Hello,

We build small dispensing machines and sell them through dealers to factories that make LED lamps. We need a single-station circular glue dispenser: a bench machine that turns one bulb housing, cup or cap and lays a ring of silicone on it. Operators load it by hand, all shift. We expect to sell 200 a year.

Parts are up to 110 mm across and, with their fixture, 90 mm tall and 2 kg. They turn at up to 180 rpm. The ring should keep within 0.3 mm of a true circle. The nozzle must reach from centre to rim, tip 40 degrees from upright, and back off at least 40 mm for loading. It mustn't press on work or fingers with more than 80 N, nor put glue on an empty fixture.

Existing fixtures have a 20 mm spigot 4 mm long, one central M6 screw and four M4 screws on a 45 mm circle. Silicone comes in 330 ml cartridges, 50 mm across and 215 mm long, with an M15x1.5 nose; full, they hold 0.4 kg. Needle adapters screw onto M6x0.75. Factories have air at 4 to 6 bar, and glue is pushed at up to 6 bar. Mains is 220 V; keep to 150 W.

Machines stand side by side, 550 mm apart, on benches 750 mm deep with a shelf 850 mm up. One person must be able to lift one, so 25 kg at most. Electrics follow IEC 60204-1. The emergency stop must halt motion and glue, and take the pressure off the cartridge.

Dealers do the repairs, with hand tools and catalogue spares. Our built cost has to stay under 1,700 euros.

We have machining, sheet metal, welding, painting and electrical assembly in house, and regular suppliers for castings, mouldings, grinding, gears, plating, circuit boards and springs.

Regards

# The design

**Where the head can stand**

The part is small, but the nozzle has to reach its centre and rim, tip 40 degrees and get out of the way. That is a lot of adjustment for 1,700 euros. Only three motions happen in every cycle: the part turns, the head drops, the valve opens. Those get power. Swing, height, reach and tilt change only with the product, so they are set by hand and clamped. Motors on them would add four drives for a job done once a batch.

The head needs a column. Beside the cabinet, its handwheel would stand about 100 mm out, making 520 mm and leaving 30 mm between neighbours. On the deck, it would trap the cover, which I want to lift off forwards for service. So the column stands behind the cabinet's left rear corner, 310 mm from the spindle. The cabinet is 420 x 525 x 130 mm on 15 mm feet.

The moving head, with a full cartridge, I estimate at 2.9 kg, which puts about 9 N m on the column. If the nozzle lands on the work with 71 N, the moment reverses to about 13 N m. With 354 mm of column free above its foot, a 30 mm steel bar lets that change of 22 N m move the nozzle 22,000 x 354 / (210,000 x 39,800) x 310 = 0.29 mm, slightly more with its keyway. A 20 mm bar would give five times that. The foot bolts through the rear panel into a post, and an 8 mm stiffener ties the post to the spindle housing, so nozzle and spindle share one frame. Sideways it doesn't rely on the thin deck; up and down, the deck helps to hold the spindle.

A Tr16x4 screw raises the carriage over 210 mm. Its lead angle is 5 degrees, too shallow to run back. At a friction of 0.15, lifting takes roughly 155 N, or about 7 N at the handle. The carriage needs a guide against turning: a 10 mm key in a 10.1 mm keyway, 13 mm from the axis, would let the nozzle wander 0.1 x 310 / 13 = 2.4 mm. A bronze gib set up to the other flank leaves about 0.01 mm in the groove, and 0.2 mm at the nozzle.

The arm is a 20 mm bar, 350 mm long. A split clamp slides and tilts on it. A separate collar, keyed to the arm, holds the tilt while the reach is being set. One bolt also lets the head lean sideways up to 30 degrees.

**Turning in small steps**

A 2 kg disc 110 mm across has an inertia of 0.003 kg m2. Reaching 180 rpm in 0.2 s takes 0.28 N m. A NEMA 23 stepper could do that directly, but each 1.8 degree step would be 1.7 mm at the rim. Gears of 20 and 60 teeth bring it to 0.6 mm before microstepping, and raise an expected 0.75 N m running torque to 2.2 N m. The motor turns at 540 rpm at most.

Two 6202 bearings sit 35 mm apart, centre to centre, in one bore. The hub fits a ground g5 seat, so its set screws can push it off centre only slightly: the largest clearance is 37 microns. Standoffs with spigots set the 40 mm gear centres without shims.

**Silicone under pressure**

Air could push straight into the cartridge, but its thin plastic wall would then hold 6 bar all day. I put the whole cartridge inside an aluminium barrel, with air all round it, so the pressures inside and outside its wall balance. The barrel is 56 x 51 mm; at its thread root the hoop stress is 0.6 x 25.5 / 1.58 = 10 MPa, where 6061-T6 yields at about 275.

The valve lies across the barrel. In line with it, valve and actuator would add about 100 mm to a head that already reaches 745 mm, right up to the shelf. A 25 mm cylinder moves a poppet on a PTFE seat. At 4 bar it closes with 412 x 0.4 = 165 N, where glue at 6 bar pushes back with at most 56 N. A land on the stem closes the seat's bore 1.5 mm before the poppet lands, and so draws back about 58 mm3 to stop the string.

A 16 mm cylinder lifts the slide 50 mm on a ball rail. Going down, a reducer holds it to 2.5 bar: 50 N, plus 21 N of weight. Going up, a second one holds it to 4 bar, or 69 N.

**Made in two hundreds, opened by a dealer**

At 200 a year, cast brackets would need patterns and still have every bore and face machined. I mill them from 6061 bar and plate. In steel, the post, foot and stiffener alone, 0.51 litres, would add 2.6 kg and nearly use up the mass limit. Round parts are turned; column, arm and spindle are C45, ground where something fits them. The cabinet is 1.5 mm sheet, laser-cut, folded and powder coated, with clinch nuts so that it closes with screws from outside. Motor, guide, cylinders, air valves and controls are catalogue parts; the lead screw is too, with its end and nut machined to order.

Four 4 mm tubes and one 6 mm tube go to the head in a spiral wrap, through a sliding clip on the carriage and a fixed one on the head. No electric lead goes there, so the PLC times the strokes instead of sensing them. Its part sensor sits on the deck and looks up at 12 degrees across the spindle.

The pan is fitted out first, then the spindle unit on its post, then the rear panel. The cover comes on from the front, and its leads are plugged in through a hatch underneath. Column, head and hub follow. To change a cartridge, the operator presses the stop, pulls the hose and unscrews the barrel.

**Against the brief**

- **Bench space:** met at work, missed when the cartridge is changed. Set for work, it takes 462 mm across handwheel and cabinet, and 662 mm from regulator knob to rear gauge. At the top of its travel it is about 745 mm high. But the barrel has to rise 226 mm to clear its cartridge, so under the shelf the head must first be swung clear of the work and wound down, then set again. Will the buyer accept that at each change?
- **Mass:** 22 kg estimated, to be weighed.
- **Part size:** met with the bare nozzle, missed with an upright needle longer than 11 mm. With the head upright, the spindle's axis needs 302 mm of reach and there are 307. The lowered nozzle gets 101 mm above the hub, so an upright needle longer than 11 mm can't get over the tallest parts. Column and lead screw must grow by what the longest needle and adapter have over 11 mm; the shelf leaves 105 mm for it, and the column will flex more.
- **2 kg at 180 rpm:** met by calculation: even with all its mass at the rim, the part takes 0.57 of the expected 2.2 N m. Motor torque at speed, and heat over a full shift, to be tested.
- **Tilt and back-off:** met, with 45 degrees one way (nozzle towards the operator), 30 the other, and 50 mm along the barrel. Tilted the other way by more than about 8 degrees, the nozzle stops short of the spindle's axis. With the nozzle tilted more than 14 degrees towards the operator, the slide plate hangs lower than the bare nozzle, so the work needs a needle, at 40 degrees one over 25 mm long.
- **True circle within 0.3 mm:** to be tested.
- **80 N:** met at the nozzle, with 71 N by calculation, if the reducer strays by no more than 0.4 bar; that and the blow on landing are to be tested. Rising on 6 bar, the slide would pull with 103 - 21 = 82 N towards its cylinder. On its reducer's 4 bar it pulls with 69 - 21 = 48 N, and with no more than 69 N however the head is tilted. The valve's coupling pushes harder still, so two aluminium half-blocks, together 36 mm square with a 31 mm bore, close it in. They also carry the valve's cylinder, whose four screws pass through them and clamp them.
- **Empty fixture:** partly met. The beam crosses the axis 20 mm above the fixture face, and runs lower on the sensor's side. A part must stand in the beam and its fixture stay below it, so a 60 mm slot in the sensor's bracket lets the beam be raised from 20 to 81 mm. The PLC is to hold back the glue unless the beam has been clear since the last part. But changing the fixture clears the beam too, and a new one that stands in it would pass for a part once. So the sensor has to be checked on an empty fixture after each set-up, and the PLC's program must demand that check before the first glue.
- **Fixtures, cartridge, needles:** met. The hub takes the spigot in a 20 mm bore, 5 mm deep, above an M6 thread, and has four M4 on 45 mm. The barrel leaves the cartridge 1 mm across and 3 mm in length; neck and nozzle have the threads asked for. But the hub's M4 threads lie 19 mm below the face that the fixture stands on, so those four screws must be long.
- **Air and mains:** met on air from 4 to 6 bar. The 24 V loads add up to 4 A, or 96 W before supply losses; even at 80% efficiency that is 120 W of the 150 allowed, so met.
- **Emergency stop and IEC 60204-1:** the stop cuts driver and solenoids, the air raises the head and shuts the valve, and the barrel vents. That stops the glue, but a halt of all motion isn't shown: the spindle coasts and the head still rises. The run-down must be measured; if it is too long, the driver needs a relay of its own that drops late, so that the motor brakes first while the solenoids are cut at once. Conformity is to be assessed, including whether the head may rise after a stop.
- **Repairs:** partly met. Drives, air parts and most electrics are catalogue units, but the glue valve's stem, PTFE seat and packing rings, the barrel's rubber gaskets, the gears and the height guide's bush, gib and nut, which wear, must come from us, as must the interface board. Hand tools do, with a puller for the spindle's pressed bearings. Will the buyer let dealers stock these as a kit?
- **Cost:** not costed. Hand-set axes, bought units and tool-free processes serve it.

Some weak spots remain. Neither cylinder has a spring or lock: if the air fails, a non-return fitting keeps head and valve safe only until the trapped air leaks away. The slide then sinks slowly and presses with its 21 N of weight, well under the 80 N allowed. Wound right down, the nozzle can hit the deck, so the height is set with the lift down until a stop collar on the column rules that out. And leaning the upright nozzle towards the column costs up to 96 mm of reach, so the centre is then out of range.

**Open points**

- Not yet in the model that follows, and holding up its release: the taller column, its stop collar and the PLC's program.
- Also holding it up: the buyer's answers to the two questions above, the length of the longest needle with its adapter, and the weighing, tests, costing and conformity assessment still to be done.

design.py (build123d, millimetres) builds the pieces and their assembly, and ends with product, the parts list, where each made piece names the folder of its shop programs. Its other words: bodies: what moves as one, the first standing still; joins: how the copies of a body hold; joints: a tree, each at 0 in the pose drawn; stops: copies that meet at the end of a range; couples: gears, screws, belts and cables; cables: drawn only; order: each copy with the way it comes from, and how far; show: about six seconds of the product at work; carries: the load of its use; yearly: how many are made in a year; spec: the ratings, loads, sizes and flows of such a product; drives: what moves each axis; tools: tool points with their payload; unit: two parts of one bought reducer or screw. Part 1 of 4:

FILE: design.py
"""Single-station circular glue dispenser: a stepper turns the work under a cartridge valve on an air lift."""

from math import acos, cos, degrees, hypot, radians, sin, sqrt, tan
from typing import NamedTuple

from build123d import *


RIGHT, LEFT, BACK, FRONT, UP, DOWN = (1, 0, 0), (-1, 0, 0), (0, 1, 0), (0, -1, 0), (0, 0, 1), (0, 0, -1)
ORIGIN = (0, 0, 0)
SIDES = (-1, 1)
CORNERS = [(-1, -1), (1, -1), (1, 1), (-1, 1)]

# ---------------------------------------------------------------- holes and threads
COARSE = {3: 0.5, 4: 0.7, 5: 0.8, 6: 1, 8: 1.25, 10: 1.5}
CLEARANCE = {3: 3.4, 4: 4.5, 5: 5.5, 6: 6.6, 8: 9}
COUNTERBORE = {3: 6, 4: 8, 5: 10, 6: 11}
CLINCH_HOLE = {3: 4.2, 4: 5.4, 6: 8.7}
G18, G18_PITCH = 9.73, 0.907  # ISO 228 G1/8
G14, G14_PITCH = 13.16, 1.337  # ISO 228 G1/4
LEAD_IN, SMALL_LEAD_IN = 0.5, 0.3
DRILL_POINT = 0.3  # of the diameter, at 118 degrees


class Drilling(NamedTuple):
    """A hole from its mouth inward."""

    at: tuple
    way: tuple
    d: float
    depth: float
    through: bool = False
    flat: bool = False
    fit: bool = False
    lead: float = 0
    tap: float = 0
    pitch: float = 0
    tap_depth: float = 0
    sink_d: float = 0
    sink: float = 0


def clear(size, at, way, depth, sink=0):
    return Drilling(at, way, CLEARANCE[size], depth, through=True, sink_d=COUNTERBORE[size] if sink else 0, sink=sink)


def tapped(size, at, way, depth, through=False, pitch=0):
    pitch = pitch or COARSE[size]
    drilled = depth if through else round(depth + 2.5 * pitch, 1)
    return Drilling(at, way, round(size - pitch + 0.001, 1), drilled, through, tap=size, pitch=pitch, tap_depth=depth)


def seat(d, at, way, depth, through=False):
    """An H7 bore with its lead-in."""
    return Drilling(at, way, d, depth, through, flat=True, fit=True, lead=LEAD_IN if d > 8 else SMALL_LEAD_IN)


def polar(r, angle, z=0):
    return (r * cos(radians(angle)), r * sin(radians(angle)), z)


# ---------------------------------------------------------------- the manual axes, as set
SWING, ARM_Z, REACH, TILT, LEAN = 4, 364, 187, 20, 4
SWING_ENDS, LEAN_END = (-60, 20), 30  # from square
SWING_HALF, SWING_PIN_ANGLE = (SWING_ENDS[1] - SWING_ENDS[0]) / 2, -sum(SWING_ENDS) / 2
LEAN_PIN_D, LEAN_PIN_L, LEAN_PIN_SUNK, LEAN_SLOT_W = 6, 16, 10, 6.4
DOWEL_GRIP = 0.02  # interference of the pressed dowels

# ---------------------------------------------------------------- box
BOX_W, BOX_D, BOX_H = 420, 525, 130
FOOT_H, FOOT_D = 15, 30
SHEET, BEND_R = 1.5, 1.5
LIP_H, PANEL_SLOPE = 30, 33
HALF_W = BOX_W / 2
DECK_Z = FOOT_H + BOX_H
LIP_Z = FOOT_H + LIP_H
PAN_Z = FOOT_H + SHEET
REAR_Y = BOX_D - SHEET
OUTER_R = SHEET + BEND_R
PANEL_RUN = (DECK_Z - LIP_Z) * tan(radians(PANEL_SLOPE))
PANEL_L = hypot(PANEL_RUN, DECK_Z - LIP_Z)
SEAM, RELIEF = 0.2, 2  # the corners are closed but not welded
FLANGE, FLANGE_HALF = 18, 188
FLANGE_SCREW = 11  # from the outside of the bend
BROW_HALF = HALF_W - 4
BROW_DROP = 3.5
SIDE_BEND_Y = PANEL_RUN + 2.5
SIDE_END_Y = REAR_Y - 2
RELIEF_Y = REAR_Y - OUTER_R - 1
RETURN_Y = (8, 515)
REAR_FLANGE_Z = (22, 138)
PAN_HALF, PAN_FRONT_Y = HALF_W - OUTER_R, 2
REAR_TOP_Z, REAR_CORNER_R = DECK_Z - 1, 2

SPINDLE_Y = 286
COLUMN_X, COLUMN_Y = -170, 545

# Panel: x across, and the distance up the slope
UPPER_ROW, LOWER_ROW = 85, 25
AIR_X, STOP_X, POWER_X = 57, 120, 176
DISPLAY_AT, DISPLAY, DISPLAY_CUTOUT = (-100, 56.5), (172, 94), (163, 85)
BEZEL_H, DISPLAY_DEPTH = 6, 30
LCD_AT, LCD = (-13, 6.5), (101, 37)
KEY_ROW_AT, KEY_PITCH, KEY = (0.5, -33), 19.6, (14, 12)
PAD_AT, PAD_PITCH, PAD_KEY = (60, 7.5), (11.3, 13.3), (9, 10)
DISPLAY_CLAMP_X = 55
BUTTON_HOLE = 22.3  # IEC 60947-5-1 D22
ROCKER_CUTOUT = (22, 28)
GAUGE_HOLE, GAUGE_FLANGE, GAUGE_PCD = 43, 61, 53
REGULATOR_HOLE, REGULATOR_NECK, REGULATOR_BODY = 30.5, 30, 40
GAUGE_SCREWS = [polar(GAUGE_PCD / 2, a)[:2] for a in (90, 210, 330)]
BUTTONS = [(STOP_X, LOWER_ROW), (POWER_X, LOWER_ROW), (STOP_X, UPPER_ROW)]
PANEL_HOLES = [(AIR_X, UPPER_ROW, GAUGE_HOLE), (AIR_X, LOWER_ROW, REGULATOR_HOLE), *[(*at, BUTTON_HOLE) for at in BUTTONS],
               *[(AIR_X + x, UPPER_ROW + s, CLEARANCE[3]) for x, s in GAUGE_SCREWS]]
PANEL_WINDOWS = [(*DISPLAY_AT, *DISPLAY_CUTOUT), (POWER_X, UPPER_ROW, *ROCKER_CUTOUT)]

# ---------------------------------------------------------------- spindle
STIFFENER_T = 8
STIFFENER_Z = DECK_Z - SHEET - STIFFENER_T
DECK_SCREWS = [(28 * i, 28 * j) for i, j in CORNERS]
COLLAR_D, COLLAR_H = 66, 15
BEARING_BORE, BEARING_OD, BEARING_W = 15, 35, 11  # 6202
SPACER_L = 24
UPPER_BEARING_Z = DECK_Z + COLLAR_H - BEARING_W
LOWER_BEARING_Z = UPPER_BEARING_Z - SPACER_L - BEARING_W

# Bearing housing: z = 0 on its flange's upper face
HOUSING_D, HOUSING_FLANGE_D, HOUSING_FLANGE_T, HOUSING_PCD = 48, 88, 8, 78
HOUSING_NECK_D, HOUSING_NECK_H, HOUSING_MOUTH = 44, 5.5, 26
COLLAR_TOP = DECK_Z + COLLAR_H - STIFFENER_Z
HOUSING_TOP = COLLAR_TOP + HOUSING_NECK_H
CIRCLIP_Z = LOWER_BEARING_Z - STIFFENER_Z
CIRCLIP_GROOVE_D, CIRCLIP_GROOVE_W, CIRCLIP_T = 37, 1.6, 1.5  # DIN 472 35 x 1.5
HOUSING_BOTTOM = CIRCLIP_Z - 5
HOUSING_STEPS = [(HOUSING_D, HOUSING_BOTTOM, -HOUSING_FLANGE_T), (HOUSING_FLANGE_D, -HOUSING_FLANGE_T, 0),
                 (COLLAR_D - 0.06, 0, COLLAR_TOP), (HOUSING_NECK_D, COLLAR_TOP, HOUSING_TOP)]
HOUSING_HOLES = [clear(5, polar(HOUSING_PCD / 2, a, -HOUSING_FLANGE_T), UP, HOUSING_FLANGE_T) for a in range(0, 360, 90)]

# Hub: z = 0 on its underside
HUB_Z = STIFFENER_Z + HOUSING_TOP + 0.5
HUB_D, HUB_H, HUB_FLANGE_D, HUB_FLANGE_T, HUB_BORE, HUB_PCD = 35, 26, 57, 7, 20, 45
HUB_RECESS, HUB_SET_Z, HUB_SET_ANGLES = 5, 14, (0, 90)
SPINDLE_ANGLE = 53
HUB_STEPS = [(HUB_FLANGE_D, 0, HUB_FLANGE_T), (HUB_D, HUB_FLANGE_T, HUB_H)]
HUB_HOLES = [*[tapped(4, polar(HUB_PCD / 2, a), UP, HUB_FLANGE_T, True) for a in range(45, 360, 90)],
             *[tapped(5, polar(HUB_D / 2, a, HUB_SET_Z), polar(-1, a), 8.5, True) for a in HUB_SET_ANGLES]]  # set screws

# Gears: z = 0 on the lower face of the teeth
MODULE, GEAR_TEETH, PINION_TEETH, BACKLASH = 1, 60, 20, 0.06
GEAR_CENTRES = MODULE * (GEAR_TEETH + PINION_TEETH) / 2
GEAR_W, GEAR_L, GEAR_BOSS_D, GEAR_BORE = 10, 18, 21.4, 14
GEAR_Z = LOWER_BEARING_Z - GEAR_L
KEY_W, KEY_L, KEY_SEAT_DEPTH, KEYWAY_TO = 5, 12, 3, 9.3  # DIN 6885 A 5 x 5
GEAR_STEPS = [(MODULE * (GEAR_TEETH + 2), 0, GEAR_W), (GEAR_BOSS_D, GEAR_W, GEAR_L)]
FLAG_R = 19
GEAR_HOLES = [tapped(4, polar(FLAG_R, -135), UP, GEAR_W, True)]
PINION_W, PINION_HUB_D, PINION_HUB_L, MOTOR_SHAFT = 12, 16, 7, 8
PINION_STEPS = [(PINION_HUB_D, -PINION_HUB_L, 0), (MODULE * (PINION_TEETH + 2), 0, PINION_W)]
PINION_HOLES = [tapped(4, (PINION_HUB_D / 2, 0, -PINION_HUB_L / 2), LEFT, 5, True)]
PINION_ANGLE = 180 / PINION_TEETH - SPINDLE_ANGLE * GEAR_TEETH / PINION_TEETH

# Spindle shaft: z = 0 on the shoulder that stands on the upper bearing
SHAFT_Z = UPPER_BEARING_Z + BEARING_W
SHAFT_TOP = HUB_Z + HUB_H - HUB_RECESS - SHAFT_Z
SHAFT_COLLAR = HUB_Z - SHAFT_Z
JOURNAL_END, GEAR_SEAT_END = LOWER_BEARING_Z + 0.5 - SHAFT_Z, GEAR_Z + 1.5 - SHAFT_Z
SHAFT_THREAD, SHAFT_PITCH, SHAFT_END = 12, 1.25, GEAR_Z - 17 - SHAFT_Z
JOURNAL_D = BEARING_BORE + 0.01  # k6
HUB_SEAT_D = HUB_BORE - 0.01  # g5
SHAFT_STEPS = [(SHAFT_THREAD, SHAFT_END, GEAR_SEAT_END), (GEAR_BORE - 0.03, GEAR_SEAT_END, JOURNAL_END), (JOURNAL_D, JOURNAL_END, 0),
               (21, 0, 2), (24, 2, SHAFT_COLLAR), (HUB_SEAT_D, SHAFT_COLLAR, SHAFT_TOP)]
SHAFT_RELIEF = (10.2, GEAR_SEAT_END - 2.5, GEAR_SEAT_END)
KEY_Z = (GEAR_SEAT_END + JOURNAL_END) / 2
SHAFT_FLAT, SHAFT_FLAT_W = 9.3, 8
SHAFT_HOLE = tapped(6, (0, 0, SHAFT_TOP), DOWN, 12)

# Motor and its plate: about the spindle's axis
MOTOR_SIZE, MOTOR_L, MOTOR_BOLTS, MOTOR_PILOT, MOTOR_FLANGE_T = 57, 56, 47.14, 38.1, 5  # NEMA 23
STANDOFF_D, STANDOFF_L, MOTOR_PLATE_T = 14, 45, 5
REGISTER_D, REGISTER_L, REGISTER_PLAY = 8, 4, 0.04  # the standoffs' spigots, which fix the gears' centres
STANDOFF_STEPS = [(REGISTER_D - REGISTER_PLAY, -REGISTER_L, 0), (STANDOFF_D, 0, STANDOFF_L), (REGISTER_D - REGISTER_PLAY, STANDOFF_L, STANDOFF_L + REGISTER_L)]
STANDOFF_HOLES = [tapped(6, (0, 0, -REGISTER_L), UP, 13.5), tapped(6, (0, 0, STANDOFF_L + REGISTER_L), DOWN, 13.5)]
MOTOR_Z = STIFFENER_Z - STANDOFF_L - MOTOR_PLATE_T
STANDOFFS = [(46 * i, y) for i in SIDES for y in (-30, 64)]
MOTOR_PLATE = ((-55, 55), (-39, 73), (0, MOTOR_PLATE_T))
MOTOR_PLATE_R = 6
MOTOR_SCREWS = [(i * MOTOR_BOLTS / 2, GEAR_CENTRES + j * MOTOR_BOLTS / 2) for i, j in CORNERS]
MOTOR_PLATE_FIXING = [seat(REGISTER_D, (x, y, 0), UP, MOTOR_PLATE_T, True) for x, y in STANDOFFS]
MOTOR_PLATE_HOLES = [*MOTOR_PLATE_FIXING, seat(MOTOR_PILOT, (0, GEAR_CENTRES, 0), UP, MOTOR_PLATE_T, True),
                     Drilling(ORIGIN, UP, 24, MOTOR_PLATE_T, True), tapped(8, (0, -FLAG_R, 0), UP, MOTOR_PLATE_T, True, 1),
                     *[tapped(4, (x, y, 0), UP, MOTOR_PLATE_T, True) for x, y in MOTOR_SCREWS]]
HOME_TIP_Z, HOME_L = GEAR_Z - 5, 35

# ---------------------------------------------------------------- column foot, post and stiffener
COLUMN_D, COLUMN_PLAY = 30, 0.06
SLIT = 1.5
COLUMN_FOOT_Z, COLUMN_FOOT_H, COLUMN_FOOT_FLOOR = 49, 61, 14
COLUMN_FOOT = ((-33, 52), (BOX_D - COLUMN_Y, 20), (0, COLUMN_FOOT_H))
FOOT_BOLT_X, FOOT_BOLT_Z = (23, 43), (16, 51)
FOOT_CLAMP_X, FOOT_CLAMP_Z = -24, (24, 49)
COLUMN_SPIGOT_D = 20
FOOT_FIXING = [clear(6, (x, 20, z), FRONT, 40) for x in FOOT_BOLT_X for z in FOOT_BOLT_Z]


def pinch(at, way, jaw, depth, through=False):
    """An M6 clamp screw's hole: clear in the near jaw, tapped beyond the slit."""
    return tapped(6, at, way, depth, through)._replace(sink_d=CLEARANCE[6], sink=jaw)


SWING_PIN_D, SWING_PIN_L, SWING_PIN_TIP, SWING_SECTOR_H = 8, 32, 24, 9
SWING_PIN_Z = SWING_SECTOR_H / 2 - COLUMN_FOOT_FLOOR
FOOT_PINCH = [pinch((FOOT_CLAMP_X, 20, z), FRONT, 20, 40, True) for z in FOOT_CLAMP_Z]
COLUMN_FOOT_HOLES = [seat(COLUMN_D, (0, 0, COLUMN_FOOT_H), DOWN, COLUMN_FOOT_H - COLUMN_FOOT_FLOOR),
                     Drilling(ORIGIN, UP, COLUMN_SPIGOT_D + 0.5, COLUMN_FOOT_FLOOR, True), *FOOT_FIXING, *FOOT_PINCH]

# Post: its origin lies under the column's x, on the pan, against the rear panel
POST_H, POST_PAD, POST_PAD_Z = STIFFENER_Z - PAN_Z, 5, (24, 105)
POST = ((8, 58), (-25, 0), (0, POST_H))
POST_SCREWS, POST_TOP_SCREWS, POST_DOWELS = ([(x, -15) for x in pair] for pair in ((18, 48), (23, 43), (13, 53)))
POST_DOWEL_D, POST_DOWEL_L, POST_DOWEL_SUNK = 4, 12, 7.5
POST_HOLES = [*[tapped(6, (x, 0, COLUMN_FOOT_Z + z - PAN_Z), FRONT, 16) for x in FOOT_BOLT_X for z in FOOT_BOLT_Z],
              *[tapped(6, (x, y, 0), UP, 17) for x, y in POST_SCREWS], *[tapped(5, (x, y, POST_H), DOWN, 16) for x, y in POST_TOP_SCREWS],
              *[Drilling((x, y, POST_H), DOWN, POST_DOWEL_D - DOWEL_GRIP, POST_DOWEL_SUNK + 0.5, fit=True) for x, y in POST_DOWELS]]
POST_AT = [(COLUMN_X + x, REAR_Y + y) for x, y in POST_SCREWS]

STIFFENER_OUTLINE = [(-58, -52), (58, -52), (58, 78), (-104, 232), (-168, 232), (-168, 185), (-58, 50)]
STIFFENER_R = 8
STIFFENER_FIXING = [clear(5, (COLUMN_X + x, REAR_Y + y - SPINDLE_Y, STIFFENER_T), DOWN, STIFFENER_T, 5.3) for x, y in POST_TOP_SCREWS]
STIFFENER_BORE = seat(COLLAR_D, ORIGIN, UP, STIFFENER_T, True)
STIFFENER_SEATS = [Drilling((x, y, 0), UP, d, 5.5, fit=True, lead=SMALL_LEAD_IN)
                   for x, y, d in [*[(*at, REGISTER_D) for at in STANDOFFS], *[(COLUMN_X + x, REAR_Y + y - SPINDLE_Y, POST_DOWEL_D) for x, y in POST_DOWELS]]]
STANDOFF_SINK = 3.5
STIFFENER_SINKS = [Drilling((x, y, STIFFENER_T), DOWN, COUNTERBORE[6], STANDOFF_SINK, flat=True) for x, y in STANDOFFS]
STIFFENER_TAPPED = [*[tapped(4, (x, y, STIFFENER_T), DOWN, STIFFENER_T, True) for x, y in DECK_SCREWS],
                    *[tapped(5, (*h.at[:2], STIFFENER_T), DOWN, STIFFENER_T, True) for h in HOUSING_HOLES]]

# ---------------------------------------------------------------- column, screw, carriage and arm
COLUMN_Z = COLUMN_FOOT_Z + COLUMN_FOOT_FLOOR
TOP_PLATE_Z, TOP_PLATE_T, TOP_SOCKET = 496, 21, 5
COLUMN_L = TOP_PLATE_Z + TOP_SOCKET - COLUMN_Z
COLUMN_END = -20
COLUMN_STEPS = [(COLUMN_SPIGOT_D, COLUMN_END, 0), (COLUMN_D - COLUMN_PLAY, 0, COLUMN_L)]
HEIGHT_RANGE, CARRIAGE_HALF = (-110, 100), 19
GUIDE_KEY_W, GUIDE_KEY_H, GUIDE_KEY_L = 10, 8, 22  # DIN 6885 A, one size up, so that the lead nut backs it
KEYWAY_W, KEYWAY_DEPTH = GUIDE_KEY_W + 0.1, 3.5
GUIDE_KEY_ENDS = [i * (GUIDE_KEY_L - GUIDE_KEY_W) / 2 for i in SIDES]
GIB_T, GIB_NOSE_R, GIB_PLAY = 8, GUIDE_KEY_W / 2, 0.01  # the key runs on the keyway's front flank, the gib is set up to the rear one
KEY_FLANK = (KEYWAY_W - GIB_PLAY) / 2
GUIDE_KEY_Y = GUIDE_KEY_W / 2 - KEY_FLANK
KEYWAY_Z = [ARM_Z - COLUMN_Z + h + end for h, end in zip(HEIGHT_RANGE, (GIB_NOSE_R - GIB_T - CARRIAGE_HALF, GUIDE_KEY_ENDS[1]))]
DOWEL_X = 9
COLUMN_HOLES = [tapped(6, (0, 0, COLUMN_END), UP, 8.5), tapped(6, (0, 0, COLUMN_L), DOWN, 17)]
COLUMN_DOWELS = [Drilling((DOWEL_X, 0, COLUMN_L), DOWN, 4 - DOWEL_GRIP, 5.5, fit=True),
                 Drilling(polar(COLUMN_SPIGOT_D / 2, SWING_PIN_ANGLE, SWING_PIN_Z), polar(-1, SWING_PIN_ANGLE), SWING_PIN_D, COLUMN_SPIGOT_D, True, fit=True)]

SCREW_X, SCREW_D, SCREW_ROOT, SCREW_LEAD, SCREW_END_Z = -32, 16, 11.5, 4, 225  # Tr16x4
TOP_PLATE = ((-50, 18), (-18, 18), (0, TOP_PLATE_T))
THRUST_H, STEADY_W, BEARING_CAP_T = 9, 6, 6  # 51100 and 7900
CAP_SCREWS = [(SCREW_X + 11.5 * i, 13 * j) for i, j in CORNERS]
TOP_PLATE_FIXING = [clear(6, (0, 0, TOP_PLATE_T), DOWN, TOP_PLATE_T - TOP_SOCKET)]
TOP_PLATE_HOLES = [seat(COLUMN_D, ORIGIN, UP, TOP_SOCKET), seat(22, (SCREW_X, 0, 0), UP, STEADY_W),
                   Drilling((SCREW_X, 0, STEADY_W), UP, 16, TOP_PLATE_T - STEADY_W - THRUST_H, True),
                   Drilling((SCREW_X, 0, TOP_PLATE_T), DOWN, 24.5, THRUST_H, flat=True, lead=LEAD_IN),
                   Drilling((DOWEL_X, 0, TOP_SOCKET), UP, 4.2, 5), *TOP_PLATE_FIXING, *[tapped(3, (x, y, 0), UP, 9) for x, y in CAP_SCREWS]]
BEARING_CAP = ((TOP_PLATE[0][0], -16), TOP_PLATE[1], (-BEARING_CAP_T, 0))
BEARING_CAP_FIXING = [clear(3, (x, y, -BEARING_CAP_T), UP, BEARING_CAP_T, 3.2) for x, y in CAP_SCREWS]
BEARING_CAP_HOLES = [Drilling((SCREW_X, 0, -BEARING_CAP_T), UP, 18, BEARING_CAP_T, True), *BEARING_CAP_FIXING]
WHEEL_Z, WHEEL_D, WHEEL_RIM, WHEEL_RIM_Z, WHEEL_HUB_D, WHEEL_HUB_H = 533, 100, 15, 23, 33, 22
HANDLE_R, HANDLE_ANGLE, HANDLE_Z, HANDLE_L = 38, 70, 31, 48

CARRIAGE_BLOCK = ((-20, 29), (-20, 45), (-CARRIAGE_HALF, CARRIAGE_HALF))
BUSH_D, BUSH_L = 32, 2 * CARRIAGE_HALF
GIB_TONGUE = ((-15.3, CARRIAGE_BLOCK[0][0] + GUIDE_KEY_H), (-0.5, KEY_FLANK), (-GIB_T, 0))
GIB_BLOCK, GIB_THROAT_X, GIB_THROAT_R = ((-23, -8), (GIB_TONGUE[1][0], CARRIAGE_BLOCK[1][1]), GIB_TONGUE[2]), -17.5, 2
GIB_BACK = [(GIB_THROAT_X, KEY_FLANK), (GIB_THROAT_X, 9), (GIB_BLOCK[0][1], 17), *[(GIB_BLOCK[0][i], GIB_BLOCK[1][j]) for i, j in ((1, 1), (0, 1), (0, 0))]]
GIB_SCREWS = [(-13, y) for y in (21.5, 40)]
GIB_FIXING = [clear(4, (x, y, -GIB_T), UP, GIB_T) for x, y in GIB_SCREWS]
ARM_D, ARM_L, ARM_Y, ARM_PLAY = 20, 350, 28, 0.06
ARM_SET_X, ARM_FLAT, ARM_FLAT_Z = (-8, 14), 9, (6, 40)
NUT_BLOCK, NUT_R = ((-14, 12), (-20, 20), CARRIAGE_BLOCK[2]), 8
NUT_SCREWS = [(16 * i, 12 * j) for i, j in CORNERS]
NUT_FIXING = [clear(4, (NUT_BLOCK[0][0], y, z), RIGHT, 26, 9)._replace(sink_d=9) for y, z in NUT_SCREWS]
LOOM_D, LOOM_GUIDE_D, CLIP_W, CLIP_TAB = 14, 18, 10, 5.5  # clips
LOOM_GUIDE_HOLE = tapped(4, (24, 45, 5), FRONT, 10.5, True)
CARRIAGE_PINCH = [pinch((22, -20, 0), BACK, 20, 32)]
CARRIAGE_HOLES = [seat(BUSH_D, (0, 0, CARRIAGE_HALF), DOWN, BUSH_L, True), seat(ARM_D, (-20, ARM_Y, 0), RIGHT, 49, True), *CARRIAGE_PINCH, LOOM_GUIDE_HOLE,
                  *[tapped(4, (-20, y, z), RIGHT, 9.5) for y, z in NUT_SCREWS], *[tapped(6, (x, 45, 0), FRONT, 8, True) for x in ARM_SET_X],
                  *[tapped(4, (x, y, -CARRIAGE_HALF), UP, 7.5) for x, y in GIB_SCREWS]]

# Reach collar: keyed to the arm beside the head clamp, it keeps the tilt while the reach is set, and ends both
REACH_RANGE, TILT_RANGE = (-120, 120), (-25, 50)
REACH_COLLAR_X, REACH_COLLAR_R, REACH_COLLAR_BOTTOM = (-30, -20), 4, -18
REACH_COLLAR = [(-16, -9), (-7, REACH_COLLAR_BOTTOM), (17, REACH_COLLAR_BOTTOM), (27, -8), (27, 11), (11, 27), (1, 27), (-16, 10)]  # y and z
DOG_D, DOG_L, DOG_SCREW_L, DOG_TIP_R, DOG_X = 4, 3, 12, 7.7, sum(REACH_COLLAR_X) / 2  # ISO 4028 M6x12
ARM_KEYWAY_W, ARM_KEYWAY_DEPTH = DOG_D + 0.1, 2.5
ARM_KEYWAY_Z = [REACH + DOG_X + end - CARRIAGE_BLOCK[0][0] for end in REACH_RANGE]
TILT_LOCK_R, TILT_LOCK_ANGLE, TILT_SLOT_W = 21, 50, 5.3
TILT_SLOT_ENDS = [TILT_LOCK_ANGLE - TILT + end for end in TILT_RANGE]
REACH_COLLAR_HOLES = [seat(ARM_D, (REACH_COLLAR_X[1], 0, 0), LEFT, REACH_COLLAR_X[1] - REACH_COLLAR_X[0], True),
                      tapped(6, (DOG_X, 0, REACH_COLLAR_BOTTOM), UP, 9, True)]

# ---------------------------------------------------------------- head: x along the arm, z along the barrel, origin on the arm's axis
HEAD_CLAMP = ((-20, 20), (-20, 29), (-16, 34))
PIVOT_Z, LEAN_STOP_R, LEAN_SLOT_DEPTH = 22, 32, 6.5
LOOM_CLIP_HOLE = tapped(4, (-14.5, 29, -11.5), FRONT, 8)
TILT_LOCK_HOLE = tapped(5, (HEAD_CLAMP[0][0], *polar(TILT_LOCK_R, TILT_LOCK_ANGLE)[:2]), RIGHT, 10.5)
HEAD_PINCH = [pinch((6 * i, 20, -16), UP, 16, 32) for i in SIDES]
HEAD_CLAMP_HOLES = [seat(ARM_D, (20, 0, 0), LEFT, 40, True), Drilling((0, 29, PIVOT_Z), FRONT, 8.2, 49, True), *HEAD_PINCH, TILT_LOCK_HOLE,
                    Drilling((0, -20, PIVOT_Z - LEAN_STOP_R), BACK, LEAN_PIN_D - DOWEL_GRIP, LEAN_PIN_SUNK + 0.5, fit=True), LOOM_CLIP_HOLE]

LIFT_STROKE = 50
PLATE_FACE = -30
BACK_PLATE = ((-30, 30), (PLATE_FACE, HEAD_CLAMP[1][0]), (-110, 84))
RAIL_X, RAIL_L, RAIL_W, RAIL_H, RAIL_PITCH = -15, 125, 12, 8, 25  # MGN12
RAIL_Z = BACK_PLATE[2][0] + RAIL_L / 2
RAIL_FIXING = [clear(3, (0, -RAIL_H, k * RAIL_PITCH), BACK, RAIL_H, 4.5) for k in range(-2, 3)]
RUNNER_Z, RUNNER_H = -35, 13  # MGN12H
RUNNER_HOLES = [tapped(3, (10 * i, -RUNNER_H, 10 * j), BACK, 3.5)._replace(depth=4, flat=True) for i, j in CORNERS]
LIFT_X, LIFT_Y = 15, PLATE_FACE - 10
LIFT_BODY = ((-15, 15), (-10, 10), (-45, 47))
LIFT_PORT_Z = (40, -38)
LIFT_PORTS = [tapped(5, (15, 0, z), LEFT, 4.5) for z in LIFT_PORT_Z]
LIFT_FIXING = [clear(3, (11.3 * i, -10, 25 * j), BACK, 20, 3.2) for i, j in CORNERS]
LIFT_BORE, LIFT_ROD, LIFT_PISTON_Z = 16, 6, (21, 31)
BACK_PLATE_HOLES = [tapped(8, (0, PLATE_FACE, PIVOT_Z), BACK, 10, True),
                    *[tapped(3, (RAIL_X, PLATE_FACE, RAIL_Z + h.at[2]), BACK, 10, True) for h in RAIL_FIXING],
                    *[tapped(3, (LIFT_X + h.at[0], PLATE_FACE, h.at[2]), BACK, 10, True) for h in LIFT_FIXING[::2]]]

BARREL_X, BARREL_Y, VALVE_Z = 4, -95, -78
SLIDE_FACE, SLIDE_BACK = -60, -52
SLIDE_T = SLIDE_BACK - SLIDE_FACE
SLIDE_PLATE = ((-30, 30), (SLIDE_FACE, SLIDE_BACK), (-110, -15))
SLIDE_SPACER = ((-13.5, 13.5), (SLIDE_BACK - PLATE_FACE, -RUNNER_H), (-16, 16))
SLIDE_SPACER_HOLES = [clear(3, (h.at[0], SLIDE_SPACER[1][0], h.at[2]), BACK, 9) for h in RUNNER_HOLES]
LUG_Z = -58
ROD_LUG = ((-12, 12), (SLIDE_BACK - LIFT_Y, 7), (-4, 4))
LUG_SCREW_X = (-7, 7)
ROD_LUG_HOLES = [clear(5, (0, 0, 4), DOWN, 8), *[tapped(3, (x, ROD_LUG[1][0], 0), BACK, 9) for x in LUG_SCREW_X]]
VALVE_SCREW_X, OUTLET_SCREW_X, OUTLET_SCREW_Z = (-11, 9), (-21, 13), -23
RUNNER_FIXING = [clear(3, (RAIL_X + h.at[0], SLIDE_FACE, RUNNER_Z + h.at[2]), BACK, SLIDE_T, 4) for h in RUNNER_HOLES]
LUG_FIXING = [clear(3, (LIFT_X + x, SLIDE_FACE, LUG_Z), BACK, SLIDE_T, 3.2) for x in LUG_SCREW_X]
VALVE_FIXING = [clear(5, (BARREL_X + x, SLIDE_BACK, VALVE_Z), FRONT, SLIDE_T) for x in VALVE_SCREW_X]
SLIDE_PLATE_HOLES = [*RUNNER_FIXING, *LUG_FIXING, *VALVE_FIXING, clear(3, (17, SLIDE_FACE, RUNNER_Z - 10), BACK, SLIDE_T, 4),
                     *[tapped(4, (BARREL_X + x, SLIDE_FACE, VALVE_Z + OUTLET_SCREW_Z), BACK, SLIDE_T, True) for x in OUTLET_SCREW_X]]

# ---------------------------------------------------------------- glue valve: origin where stem and barrel cross; round pieces have their z along the stem
VALVE_LEFT, VALVE_RIGHT, VALVE_HALF, VALVE_BEVEL = -20, 18, 15, 3
VALVE_BODY = ((VALVE_LEFT, VALVE_RIGHT), (-VALVE_HALF, SLIDE_FACE - BARREL_Y), (-VALVE_HALF, VALVE_HALF))
ACTUATOR_STROKE, SEATING_RESERVE, STEM_D, STEM_PLAY = 10, 1, 5, 0.04
VALVE_STROKE = ACTUATOR_STROKE - SEATING_RESERVE
SEAT_D, SEAT_BORE, SEAT_X, SEAT_T = 17, 7, -12, 4
SEAT_CONE, SEAT_REBATE_D = 2.5, 13.4
SEAT_PLAY, PACKING_PLAY = 0.02, 0.05
CHAMBER_D, CHAMBER_END = 8, 5  # narrower than the poppet, so that metal backs the seat
VALVE_PILOT_D, VALVE_PILOT_L, VALVE_PILOT_PLAY = 13, 3, 0.03  # centres flange and gland on the packing
VALVE_PILOT_END = VALVE_RIGHT + VALVE_PILOT_L
PACKING_D, PACKING_X, PACKING_T, PACKING_GAP = 8, 8, 1.8, 2.1
FACE_SEAL_DEPTH = 1.2  # for a cord of 1.5
OUTLET_X, OUTLET_D, NOZZLE_X = -14.5, 3, -BARREL_X
END_SCREWS = [(9 * i, 9 * j) for i, j in CORNERS]
OUTLET_BOLTS = [(3, -8), (-14, 16)]
VALVE_INLET = tapped(G14, (0, 0, VALVE_HALF), DOWN, 12, pitch=G14_PITCH)._replace(flat=True, sink_d=17, sink=FACE_SEAL_DEPTH)
VALVE_BODY_HOLES = [seat(SEAT_D, (VALVE_LEFT, 0, 0), RIGHT, SEAT_X + SEAT_T - VALVE_LEFT)._replace(lead=0, sink_d=20.6, sink=FACE_SEAL_DEPTH),
                    Drilling((SEAT_X + SEAT_T, 0, 0), RIGHT, CHAMBER_D, CHAMBER_END - SEAT_X - SEAT_T, flat=True),
                    Drilling((CHAMBER_END, 0, 0), RIGHT, STEM_D + 0.2, PACKING_X - CHAMBER_END, True),
                    seat(PACKING_D, (VALVE_PILOT_END, 0, 0), LEFT, VALVE_PILOT_END - PACKING_X),
                    VALVE_INLET, Drilling((OUTLET_X, 0, -VALVE_HALF), UP, OUTLET_D, 8, True),
                    *[tapped(3, (VALVE_LEFT, y, z), RIGHT, 7) for y, z in END_SCREWS],
                    *[tapped(3, (VALVE_RIGHT, y, z), LEFT, 7) for y, z in END_SCREWS],
                    *[tapped(3, (x, y, -VALVE_HALF), UP, 7.5) for x, y in OUTLET_BOLTS],
                    *[tapped(5, (x, VALVE_BODY[1][1], 0), FRONT, 14) for x in VALVE_SCREW_X]]

OUTLET_BOTTOM = -32
OUTLET_BLOCK = ((NOZZLE_X - 29, NOZZLE_X + 29), VALVE_BODY[1], (OUTLET_BOTTOM, -VALVE_HALF))
OUTLET_LEDGES = ((VALVE_LEFT + 0.3, -18), (VALVE_RIGHT - 0.5, -25))
CHANNEL_X, CHANNEL_W, CHANNEL_DEPTH = (OUTLET_X + NOZZLE_X) / 2, 4, 4
NOZZLE_THREAD, NOZZLE_PITCH, NOZZLE_D, NOZZLE_L, NOZZLE_SEAL_T = 6, 0.75, 8, 11, 1
NOZZLE_PORT = tapped(NOZZLE_THREAD, (NOZZLE_X, 0, OUTLET_BOTTOM), UP, 9.5, pitch=NOZZLE_PITCH)
OUTLET_FIXING = [clear(4, (x, -VALVE_HALF, OUTLET_SCREW_Z), BACK, 50) for x in OUTLET_SCREW_X]
OUTLET_CLOSING = [clear(3, (x, y, OUTLET_BOTTOM), UP, 17, 3.2) for x, y in OUTLET_BOLTS]
OUTLET_BLOCK_HOLES = [Drilling((CHANNEL_X, 0, -VALVE_HALF), DOWN, 18, FACE_SEAL_DEPTH, flat=True), NOZZLE_PORT,
                      Drilling((NOZZLE_X, 0, OUTLET_BOTTOM), UP, OUTLET_D, 14, True), *OUTLET_FIXING, *OUTLET_CLOSING,
                      *[tapped(3, (NOZZLE_X + 23 * i, -VALVE_HALF, -28.3), BACK, 6) for i in SIDES]]
NOZZLE_STEPS = [(NOZZLE_THREAD, -NOZZLE_L, -4), (NOZZLE_D, -4, -NOZZLE_SEAL_T), (NOZZLE_THREAD, -NOZZLE_SEAL_T, 8)]  # M6x0.75 takes the needle adapter
NOZZLE_RELIEFS = [(5, -5.5, -4), (5, 0, 1.5)]
NOZZLE_FLATS = 7

VALVE_CAP_D, VALVE_CAP_END, CAP_ROOM_D, CAP_ROOM_DEPTH = 35, -39, 14, 14
VALVE_CAP_STEPS = [(VALVE_CAP_D, VALVE_CAP_END, VALVE_LEFT), (SEAT_D - 0.05, VALVE_LEFT, SEAT_X)]
VALVE_CAP_FIXING = [clear(3, (x, y, VALVE_CAP_END), UP, VALVE_LEFT - VALVE_CAP_END) for x, y in END_SCREWS]
VALVE_CAP_HOLES = [*VALVE_CAP_FIXING, *[Drilling(polar(SEAT_D / 2, a, OUTLET_X), polar(-1, a), OUTLET_D, 3, True) for a in range(0, 360, 90)]]
VALVE_FLANGE_D, VALVE_FLANGE_END, GLAND_THREAD = 49, 32, 10
VALVE_FLANGE_T = VALVE_FLANGE_END - VALVE_RIGHT
ACTUATOR_SCREWS = [(14 * i, 14 * j) for i, j in CORNERS]  # SDA25
VALVE_FLANGE_FIXING = [clear(3, (x, y, VALVE_FLANGE_END), DOWN, VALVE_FLANGE_T, 3.5) for x, y in END_SCREWS]
GLAND_PORT = tapped(GLAND_THREAD, (0, 0, VALVE_FLANGE_END), DOWN, VALVE_FLANGE_T, True, 1)
VALVE_FLANGE_SEAT = seat(VALVE_PILOT_D, (0, 0, VALVE_RIGHT), UP, VALVE_PILOT_L + 0.3)
VALVE_FLANGE_HOLES = [*VALVE_FLANGE_FIXING, *[tapped(4, (x, y, VALVE_FLANGE_END), DOWN, VALVE_FLANGE_T, True) for x, y in ACTUATOR_SCREWS]]
GUARD_SIZE, GUARD_BORE, GUARD_L, GUARD_SLIT = 36, 31, 50, 1  # round the coupling, between flange and cylinder
ACTUATOR_X = VALVE_FLANGE_END + GUARD_L
ACTUATOR_L, ACTUATOR_SIZE, ACTUATOR_BORE, ACTUATOR_ROD, ACTUATOR_BOSS = 31, 40, 25, 10, 22
ACTUATOR_FIXING = [clear(4, (x, y, ACTUATOR_L), DOWN, ACTUATOR_L, 5.5) for x, y in ACTUATOR_SCREWS]
ACTUATOR_PORTS = [tapped(5, (-ACTUATOR_BOSS, 0, z), RIGHT, 5) for z in (8, 23)]
GLAND_X = PACKING_X + 3 * PACKING_T + 2 * PACKING_GAP
GLAND_HEX, GLAND_NOSE_END, GLAND_END = 8, VALVE_PILOT_END + 2, VALVE_FLANGE_END + 4
GLAND_STEPS = [(PACKING_D - 0.1, GLAND_X, GLAND_NOSE_END), (GLAND_THREAD, GLAND_NOSE_END, VALVE_FLANGE_END - 1), (8.6, VALVE_FLANGE_END - 1, GLAND_END)]
POPPET_D, POPPET_END, STEM_THREAD_X, STEM_END = SEAT_BORE + 2 * SEAT_CONE, -16, 46, 57
LAND_D, LAND_END = SEAT_BORE - 0.1, SEAT_X + SEAT_T  # shuts the seat's bore 1.5 before the poppet lands, and so sucks 58 mm3 back
POPPET_PROFILE = [(POPPET_D - 3, POPPET_END), (POPPET_D, POPPET_END + 1.5), (POPPET_D, SEAT_X), (LAND_D, SEAT_X + (POPPET_D - LAND_D) / 2), (LAND_D, LAND_END)]
SHANK_PROFILE = [(STEM_D - STEM_PLAY, LAND_END + 1), (STEM_D - STEM_PLAY, STEM_END - LEAD_IN), (STEM_D - 1, STEM_END)]
COUPLING_X, COUPLING_L = 50, 18

# ---------------------------------------------------------------- barrel: tube and caps hold the air, which surrounds the cartridge
BARREL_D, BARREL_BORE, BARREL_L, BARREL_PITCH, BARREL_THREAD_L = 56, 51, 230, 1.5, (15, 14)
CAP_D, CAP_H, CAP_FLOOR, CAP_EDGE = 66, 24, 10, 1.5
FLUTES, FLUTE_D, FLUTE_DEPTH = 12, 16, 1.5
CAP_RELIEF = (BARREL_D + 0.4, CAP_FLOOR, CAP_FLOOR + 3)
NECK_Z = VALVE_Z + VALVE_HALF
NECK_D, NECK_COLLAR_D, NECK_FLATS, NECK_COLLAR_Z, NECK_BORE = 26, 30, 27, (24, 35), 7
NECK_THREAD, NECK_PITCH, NECK_TOP, NECK_TAIL = 24, 1.5, 58, -10
NECK_THREAD_END = NECK_COLLAR_Z[1] + CAP_FLOOR + 1
NECK_STEPS = [(G14, NECK_TAIL, 0), (NECK_D, 0, NECK_COLLAR_Z[0]), (NECK_COLLAR_D, *NECK_COLLAR_Z),
              (NECK_THREAD, NECK_COLLAR_Z[1], NECK_THREAD_END), (22, NECK_THREAD_END, NECK_TOP)]
NECK_RELIEFS = [(11.4, -2, 0), (22, NECK_COLLAR_Z[1], NECK_COLLAR_Z[1] + 2.5)]
NECK_SOCKET = tapped(15, (0, 0, NECK_TOP), DOWN, 18, pitch=1.5)._replace(sink_d=18.6, sink=FACE_SEAL_DEPTH)  # cartridge nose M15x1.5 and its O-ring
BOTTOM_CAP_PORT = tapped(NECK_THREAD, ORIGIN, UP, CAP_FLOOR, True, NECK_PITCH)
BOTTOM_CAP_SEAT = seat(25.2, ORIGIN, UP, NECK_RELIEFS[1][2] - NECK_RELIEFS[1][1])  # round the O-ring in the neck's relief
BOTTOM_CAP_Z = NECK_Z + NECK_COLLAR_Z[1]
CARTRIDGE_D, CARTRIDGE_BORE, CARTRIDGE_L = 50, 47, 215  # 330 ml
GASKET_D, GASKET_BORE, GASKET_T, GASKET_SQUEEZE = 56.4, 40, 2, 0.4  # one on each end of the tube
BARREL_Z = BOTTOM_CAP_Z + CAP_FLOOR + GASKET_T - GASKET_SQUEEZE
GASKET_Z = (BOTTOM_CAP_Z + CAP_FLOOR, BARREL_Z + BARREL_L - GASKET_SQUEEZE)
TOP_CAP_Z = GASKET_Z[1] + GASKET_T + CAP_FLOOR
TOP_PORT_Y = 11
TOP_CAP_PORTS = [tapped(G18, (0, TOP_PORT_Y * i, 0), UP, CAP_FLOOR, True, G18_PITCH) for i in SIDES]
COUPLER_AT, COUPLER_WAY, COUPLER_L = (105, -48, -41), (-4, 1, -3), 34

# ---------------------------------------------------------------- behind the box
AIR_UNIT_AT, AIR_UNIT_PITCH = (8, 572, 164), 45
AIR_PORT_Z = -20
AIR_UNIT_PORTS = [tapped(G14, (20, 0, AIR_PORT_Z), LEFT, 10, pitch=G14_PITCH), tapped(G14, (-AIR_UNIT_PITCH - 20, 0, AIR_PORT_Z), RIGHT, 10, pitch=G14_PITCH)]
AIR_GAUGE_PORT = tapped(G18, (0, 20, AIR_PORT_Z), FRONT, 8, pitch=G18_PITCH)  # ahead of the lubricator
BRACKET_T, BRACKET_R, BRACKET_W, BRACKET_CORNER_R = 3, 3, 44, 6
BRACKET_FOOT_Y = BOX_D - AIR_UNIT_AT[1]
BRACKET_LINE = [(22, BRACKET_T / 2), (-26, BRACKET_T / 2), (-26, -46), *[(BRACKET_FOOT_Y + BRACKET_T / 2, z) for z in (-46, -78)]]  # middle of the sheet
BRACKET_SCREWS = [(13 * i, -66) for i in SIDES]

# Part sensor and its bracket: the origin lies on the deck under the bracket's eye, and y points away from the spindle
SENSOR_L, SENSOR_NUT_AF, SENSOR_NUT_H, SENSOR_NOSE = 68, 24, 7, 23
SENSOR_R, SENSOR_ANGLE = 200, 135  # about the spindle
SENSOR_H, SENSOR_RISE = 25, 12  # the beam rises over the hub and meets the part on it
SENSOR_EYE = 18.5  # IEC 60947-5-2 M18x1
SENSOR_TRAVEL = 60  # up the slotted eye, to lift the beam over taller fixtures
SENSOR_BRACKET_W, SENSOR_BRACKET_CORNER_R, SENSOR_FOOT_END = 40, 12, 44
SENSOR_BRACKET_TOP = SENSOR_TRAVEL + SENSOR_BRACKET_W / 2  # from the eye's lower end
SENSOR_SCREW_Y = (16, 36)
SENSOR_BRACKET_LINE = [(SENSOR_FOOT_END, SHEET / 2), ((SHEET / 2 - SENSOR_H) * tan(radians(SENSOR_RISE)), SHEET / 2),
                       (SENSOR_BRACKET_TOP * sin(radians(SENSOR_RISE)), SENSOR_H + SENSOR_BRACKET_TOP * cos(radians(SENSOR_RISE)))]  # middle of the sheet
SENSOR_SCREWS = [(x, SPINDLE_Y + y) for x, y, _ in (polar(SENSOR_R + back, SENSOR_ANGLE) for back in SENSOR_SCREW_Y)]

# Rear panel: x and z
REAR_SIDE_SCREWS = [(i * (HALF_W - FLANGE_SCREW), z) for i in SIDES for z in (34, 126)]
REAR_TOP_SCREWS = [(95 * i, DECK_Z - FLANGE_SCREW) for i in SIDES]
REAR_PAN_SCREWS = [(x, FOOT_H + FLANGE_SCREW) for x in (-60, 100)]
BRACKET_NUTS = [(AIR_UNIT_AT[0] + x, AIR_UNIT_AT[2] + z) for x, z in BRACKET_SCREWS]
INLET_AT, INLET_CUTOUT = (165, 100), (27.5, 31.5)  # IEC 60320 C14 with fuse drawer
PEDAL_AT, GLAND_AT, REAR_EARTH_AT = (-40, 52), (-88, 100), (165, 62)
BULKHEAD_THREAD = {4: 12, 6: 14, 8: 16}
SUPPLY_BULKHEAD = (-73, 50)
BARREL_BULKHEADS = [(x, 52) for x in (14, 40)]  # dry air in, and out to the barrel
EXHAUST_BULKHEADS = [(45 * i, 76) for i in SIDES]
PILOT_BULKHEADS = [(x, 52) for x in (64, 84, 104, 124)]
REAR_VENTS, VENT = [(x, 100) for x in range(70, 135, 8)], (3, 36)
REAR_HOLES = [*[(*at, CLEARANCE[4] + 0.5) for at in REAR_SIDE_SCREWS + REAR_TOP_SCREWS + REAR_PAN_SCREWS],
              *[(COLUMN_X + x, COLUMN_FOOT_Z + z, CLEARANCE[6] + 0.4) for x in FOOT_BOLT_X for z in FOOT_BOLT_Z],
              *[(*at, CLINCH_HOLE[4]) for at in BRACKET_NUTS], (*PEDAL_AT, 16.3), (*GLAND_AT, 12.3), (*REAR_EARTH_AT, 4),
              (*SUPPLY_BULKHEAD, BULKHEAD_THREAD[8] + 0.3), *[(*at, BULKHEAD_THREAD[6] + 0.3) for at in BARREL_BULKHEADS + EXHAUST_BULKHEADS],
              *[(*at, BULKHEAD_THREAD[4] + 0.3) for at in PILOT_BULKHEADS]]

# ---------------------------------------------------------------- on the base pan: x and y
PAN_SCREWS = [(i * (HALF_W - FLANGE_SCREW), y) for i in SIDES for y in (90, 290, 490)]
FEET = [(170 * i, y) for i in SIDES for y in (75, 480)]

HATCH_AT, HATCH, HATCH_COVER, HATCH_R = (0, 82), (230, 104), (254, 138), 40  # for wiring the panel and changing fuses
HATCH_HOLES = [(60 * i, 61 * j) for i, j in CORNERS]
HATCH_SCREWS = [(HATCH_AT[0] + x, HATCH_AT[1] + y) for x, y in HATCH_HOLES]
SUPPLY_AT, SUPPLY = (135, 375), (97, 159, 30)
SUPPLY_HOLES = [tapped(3, (0, 39 * i, 0), UP, 4) for i in SIDES]  # LRS-150: screws go in 3 at most
DRIVER_AT, DRIVER, DRIVER_STUD_Y = (-145, 350), (75.5, 118, 34), 56
PLC_AT, PLC = (-125, 235), (75, 90, 75)
PLC_PORT = Drilling((-15, -PLC[1] / 2, 38), BACK, 9.5, 8, flat=True)  # mini-DIN 8
DIN_L, DIN_H, DIN_STUD_X = 120, 7.5, 50  # EN 60715 TH35
MANIFOLD_AT, MANIFOLD, STATION_X = (0, 440), (58, 58, 25), (-9.5, 9.5)
MANIFOLD_FIXING = [tapped(4, (22 * i, 22 * i, 0), UP, 8) for i in SIDES]
MANIFOLD_PORTS = [tapped(G14, (29 * i, 0, 13), (-i, 0, 0), 10, pitch=G14_PITCH) for i in SIDES]
MANIFOLD_EXHAUSTS = [tapped(G18, (29 * i, -19 * i, 13), (-i, 0, 0), 8, pitch=G18_PITCH) for i in SIDES]
SOLENOID_H = 27
SOLENOID_FIXING = [clear(3, (6 * i, 19 * i, SOLENOID_H), DOWN, SOLENOID_H) for i in SIDES]
SOLENOID_PORTS = [tapped(5, (0, 8 * i, SOLENOID_H), DOWN, 5) for i in SIDES]  # A, on the coil's side, and B
MANIFOLD_STATIONS = [tapped(3, (x + h.at[0], h.at[1], MANIFOLD[2]), DOWN, 9) for x in STATION_X for h in SOLENOID_FIXING]
REGULATOR_PORTS = [*[tapped(G14, (20 * i, 0, AIR_PORT_Z), (-i, 0, 0), 10, pitch=G14_PITCH) for i in SIDES],
                   tapped(G18, (0, 0, -42), UP, 8, pitch=G18_PITCH)]
DUMP_VALVE_AT, AIR_SWITCH_AT, IN_LINE_BODY = (80, 200), (114, 200), (24, 32, 22)
IN_LINE_FIXING = [tapped(4, (8 * i, 0, 0), UP, 8) for i in SIDES]
IN_LINE_PORTS = [tapped(G18, (0, i * IN_LINE_BODY[1] / 2, 12), (0, -i, 0), 8, pitch=G18_PITCH) for i in SIDES]
BOARD_AT, BOARD, BOARD_POST = (0, 200), (120, 96, 1.6), 10
BOARD_HOLES = [(55 * i, 43 * j) for i, j in CORNERS]
BOARD_PLUGS = {"J1": (40, 40, 0), "J2": (53, 15, -90), "J3": (26, 40, 0), "J4": (-53, -19, -90), "J5": (-17, 40, 0), "J6": (-3, 40, 0),
               "J7": (-46, 40, 0), "J8": (-53, 0, -90), "J9": (11, 40, 0)}  # pin 1 of each, and the way its row runs
PLUG_PITCH, PLUG_H = 5.08, 10
EARTH_AT = (135, 485)
SHELL_EARTH_AT = (HALF_W - FLANGE_SCREW, 125)
PAN_STUDS = [*[(DRIVER_AT[0], DRIVER_AT[1] + DRIVER_STUD_Y * i) for i in SIDES], *[(PLC_AT[0] + DIN_STUD_X * i, PLC_AT[1]) for i in SIDES]]
SUPPLY_SCREWS = [(SUPPLY_AT[0] + h.at[0], SUPPLY_AT[1] + h.at[1]) for h in SUPPLY_HOLES]
MANIFOLD_SCREWS = [(MANIFOLD_AT[0] + h.at[0], MANIFOLD_AT[1] + h.at[1]) for h in MANIFOLD_FIXING]
IN_LINE_SCREWS = [(x + h.at[0], y + h.at[1]) for x, y in (DUMP_VALVE_AT, AIR_SWITCH_AT) for h in IN_LINE_FIXING]
BOARD_POSTS = [(BOARD_AT[0] + x, BOARD_AT[1] + y) for x, y in BOARD_HOLES]
PAN_VENTS = [(x, 325) for x in range(-40, 41, 8)]
PAN_HOLES = [*[(*at, CLEARANCE[4] + 0.5) for at in PAN_SCREWS], *[(*at, CLINCH_HOLE[6]) for at in FEET], *[(*at, CLEARANCE[6]) for at in POST_AT],
             *[(*at, 4) for at in [*PAN_STUDS, EARTH_AT]], *[(*at, CLEARANCE[3]) for at in SUPPLY_SCREWS],
             *[(*at, CLEARANCE[4]) for at in MANIFOLD_SCREWS + IN_LINE_SCREWS], *[(*at, CLINCH_HOLE[3]) for at in BOARD_POSTS],
             *[(*at, CLINCH_HOLE[4]) for at in HATCH_SCREWS]]
DECK_HOLES = [(0, SPINDLE_Y, COLLAR_D + 1), *[(x, SPINDLE_Y + y, CLEARANCE[4] + 0.3) for x, y in DECK_SCREWS],
              *[(*at, CLINCH_HOLE[4]) for at in SENSOR_SCREWS]]
RETURN_HOLES = [*[(*at, CLINCH_HOLE[4]) for at in PAN_SCREWS], (*SHELL_EARTH_AT, 4)]


# ================================================================ features, called inside a BuildPart
def block(xs, ys, zs, mode=Mode.ADD):
    with Locations((min(xs), min(ys), min(zs))):
        Box(abs(xs[1] - xs[0]), abs(ys[1] - ys[0]), abs(zs[1] - zs[0]), align=Align.MIN, mode=mode)


def slab(w, h, z0, z1, r=0, at=((0, 0),), mode=Mode.ADD, plane=Plane.XY):
    """Rectangles w x h with corner radius r, extruded from z0 to z1."""
    with BuildSketch(plane.offset(z0)) as outline:
        with Locations(*at):
            RectangleRounded(w, h, r) if r else Rectangle(w, h)
    extrude(outline.sketch, z1 - z0, dir=plane.z_dir, mode=mode)


def prism(corners, z0, z1, plane=Plane.XY, mode=Mode.ADD, r=0):
    with BuildSketch(plane.offset(z0)) as outline:
        Polygon(*corners, align=None)
        if r:
            fillet(outline.vertices(), r)
    extrude(outline.sketch, z1 - z0, dir=plane.z_dir, mode=mode)


def hexagon(flats, z0, z1, mode=Mode.ADD):
    prism([polar(flats / 2 / cos(radians(30)), a)[:2] for a in range(0, 360, 60)], z0, z1, mode=mode)


def turned(profile, at=ORIGIN, way=UP, mode=Mode.ADD):
    """Revolves a profile of (diameter, length along the axis), closed over the axis."""
    axis = Plane(at, z_dir=way)
    points = [(0, profile[0][1]), *[(d / 2, z) for d, z in profile if d], (0, profile[-1][1])]
    with BuildSketch(Plane(at, axis.x_dir, -axis.y_dir)) as section:
        Polygon(*dict.fromkeys(points), align=None)
    revolve(section.sketch, Axis(at, way), mode=mode)


def rod(d, z0, z1, at=ORIGIN, way=UP, mode=Mode.ADD):
    turned([(d, z0), (d, z1)], at, way, mode)


def hollow(d, z0, z1, at=ORIGIN, way=UP):
    rod(d, z0, z1, at, way, Mode.SUBTRACT)


def stepped(steps, edge=LEAD_IN):
    """The profile of a row of (diameter, from, to), with every outside corner chamfered."""
    sizes, profile = [0, *[d for d, _, _ in steps], 0], []
    for (d, z0, z1), before, after in zip(steps, sizes, sizes[2:]):
        a, b = min(edge, (d - before) / 4), min(edge, (d - after) / 4)
        profile += [(d - 2 * a, z0), (d, z0 + a)] if a > 0 else [(d, z0)]
        profile += [(d, z1 - b), (d - 2 * b, z1)] if b > 0 else [(d, z1)]
    return profile


def bore_profile(d, z0, z1, edge=LEAD_IN):
    return [(d + 2 * edge, z0), (d, z0 + edge), (d, z1 - edge), (d + 2 * edge, z1)]


def groove(d, z0, z1):
    """An outside groove down to diameter d."""
    with BuildSketch(Plane.XY.offset(z0)) as ring:
        Circle(d)
        Circle(d / 2, mode=Mode.SUBTRACT)
    extrude(ring.sketch, z1 - z0, mode=Mode.SUBTRACT)


def drill(holes):
    for h in holes:
        mouth = h.tap or h.d
        profile = [(h.sink_d, 0), (h.sink_d, h.sink)] if h.sink else []
        profile += [(mouth + 2 * h.lead, h.sink), (mouth, h.sink + h.lead)]
        if h.through:
            profile += [(mouth, h.depth - h.lead), (mouth + 2 * h.lead, h.depth)]
        else:
            profile += [(mouth, h.tap_depth), (h.d, h.tap_depth)] if h.tap else []
            profile += [(h.d, h.depth), (0, h.depth + (0 if h.flat else DRILL_POINT * h.d))]
        turned(profile, h.at, h.way, Mode.SUBTRACT)


def pierce(holes, plane, z0, z1):
    """Round holes (x, y, diameter) through a sheet."""
    with BuildSketch(plane.offset(z0)) as pattern:
        for x, y, d in holes:
            with Locations((x, y)):
                Circle(d / 2)
    extrude(pattern.sketch, z1 - z0, dir=plane.z_dir, mode=Mode.SUBTRACT)


def bent(line, plane, z0, z1, thickness=SHEET, radius=BEND_R):
    """A sheet whose middle follows the line, with a bend at each corner."""
    with BuildSketch(plane.offset(z0)) as section:
        with BuildLine():
            FilletPolyline(*line, radius=radius + thickness / 2)
        trace(line_width=thickness)
    extrude(section.sketch, z1 - z0, dir=plane.z_dir)
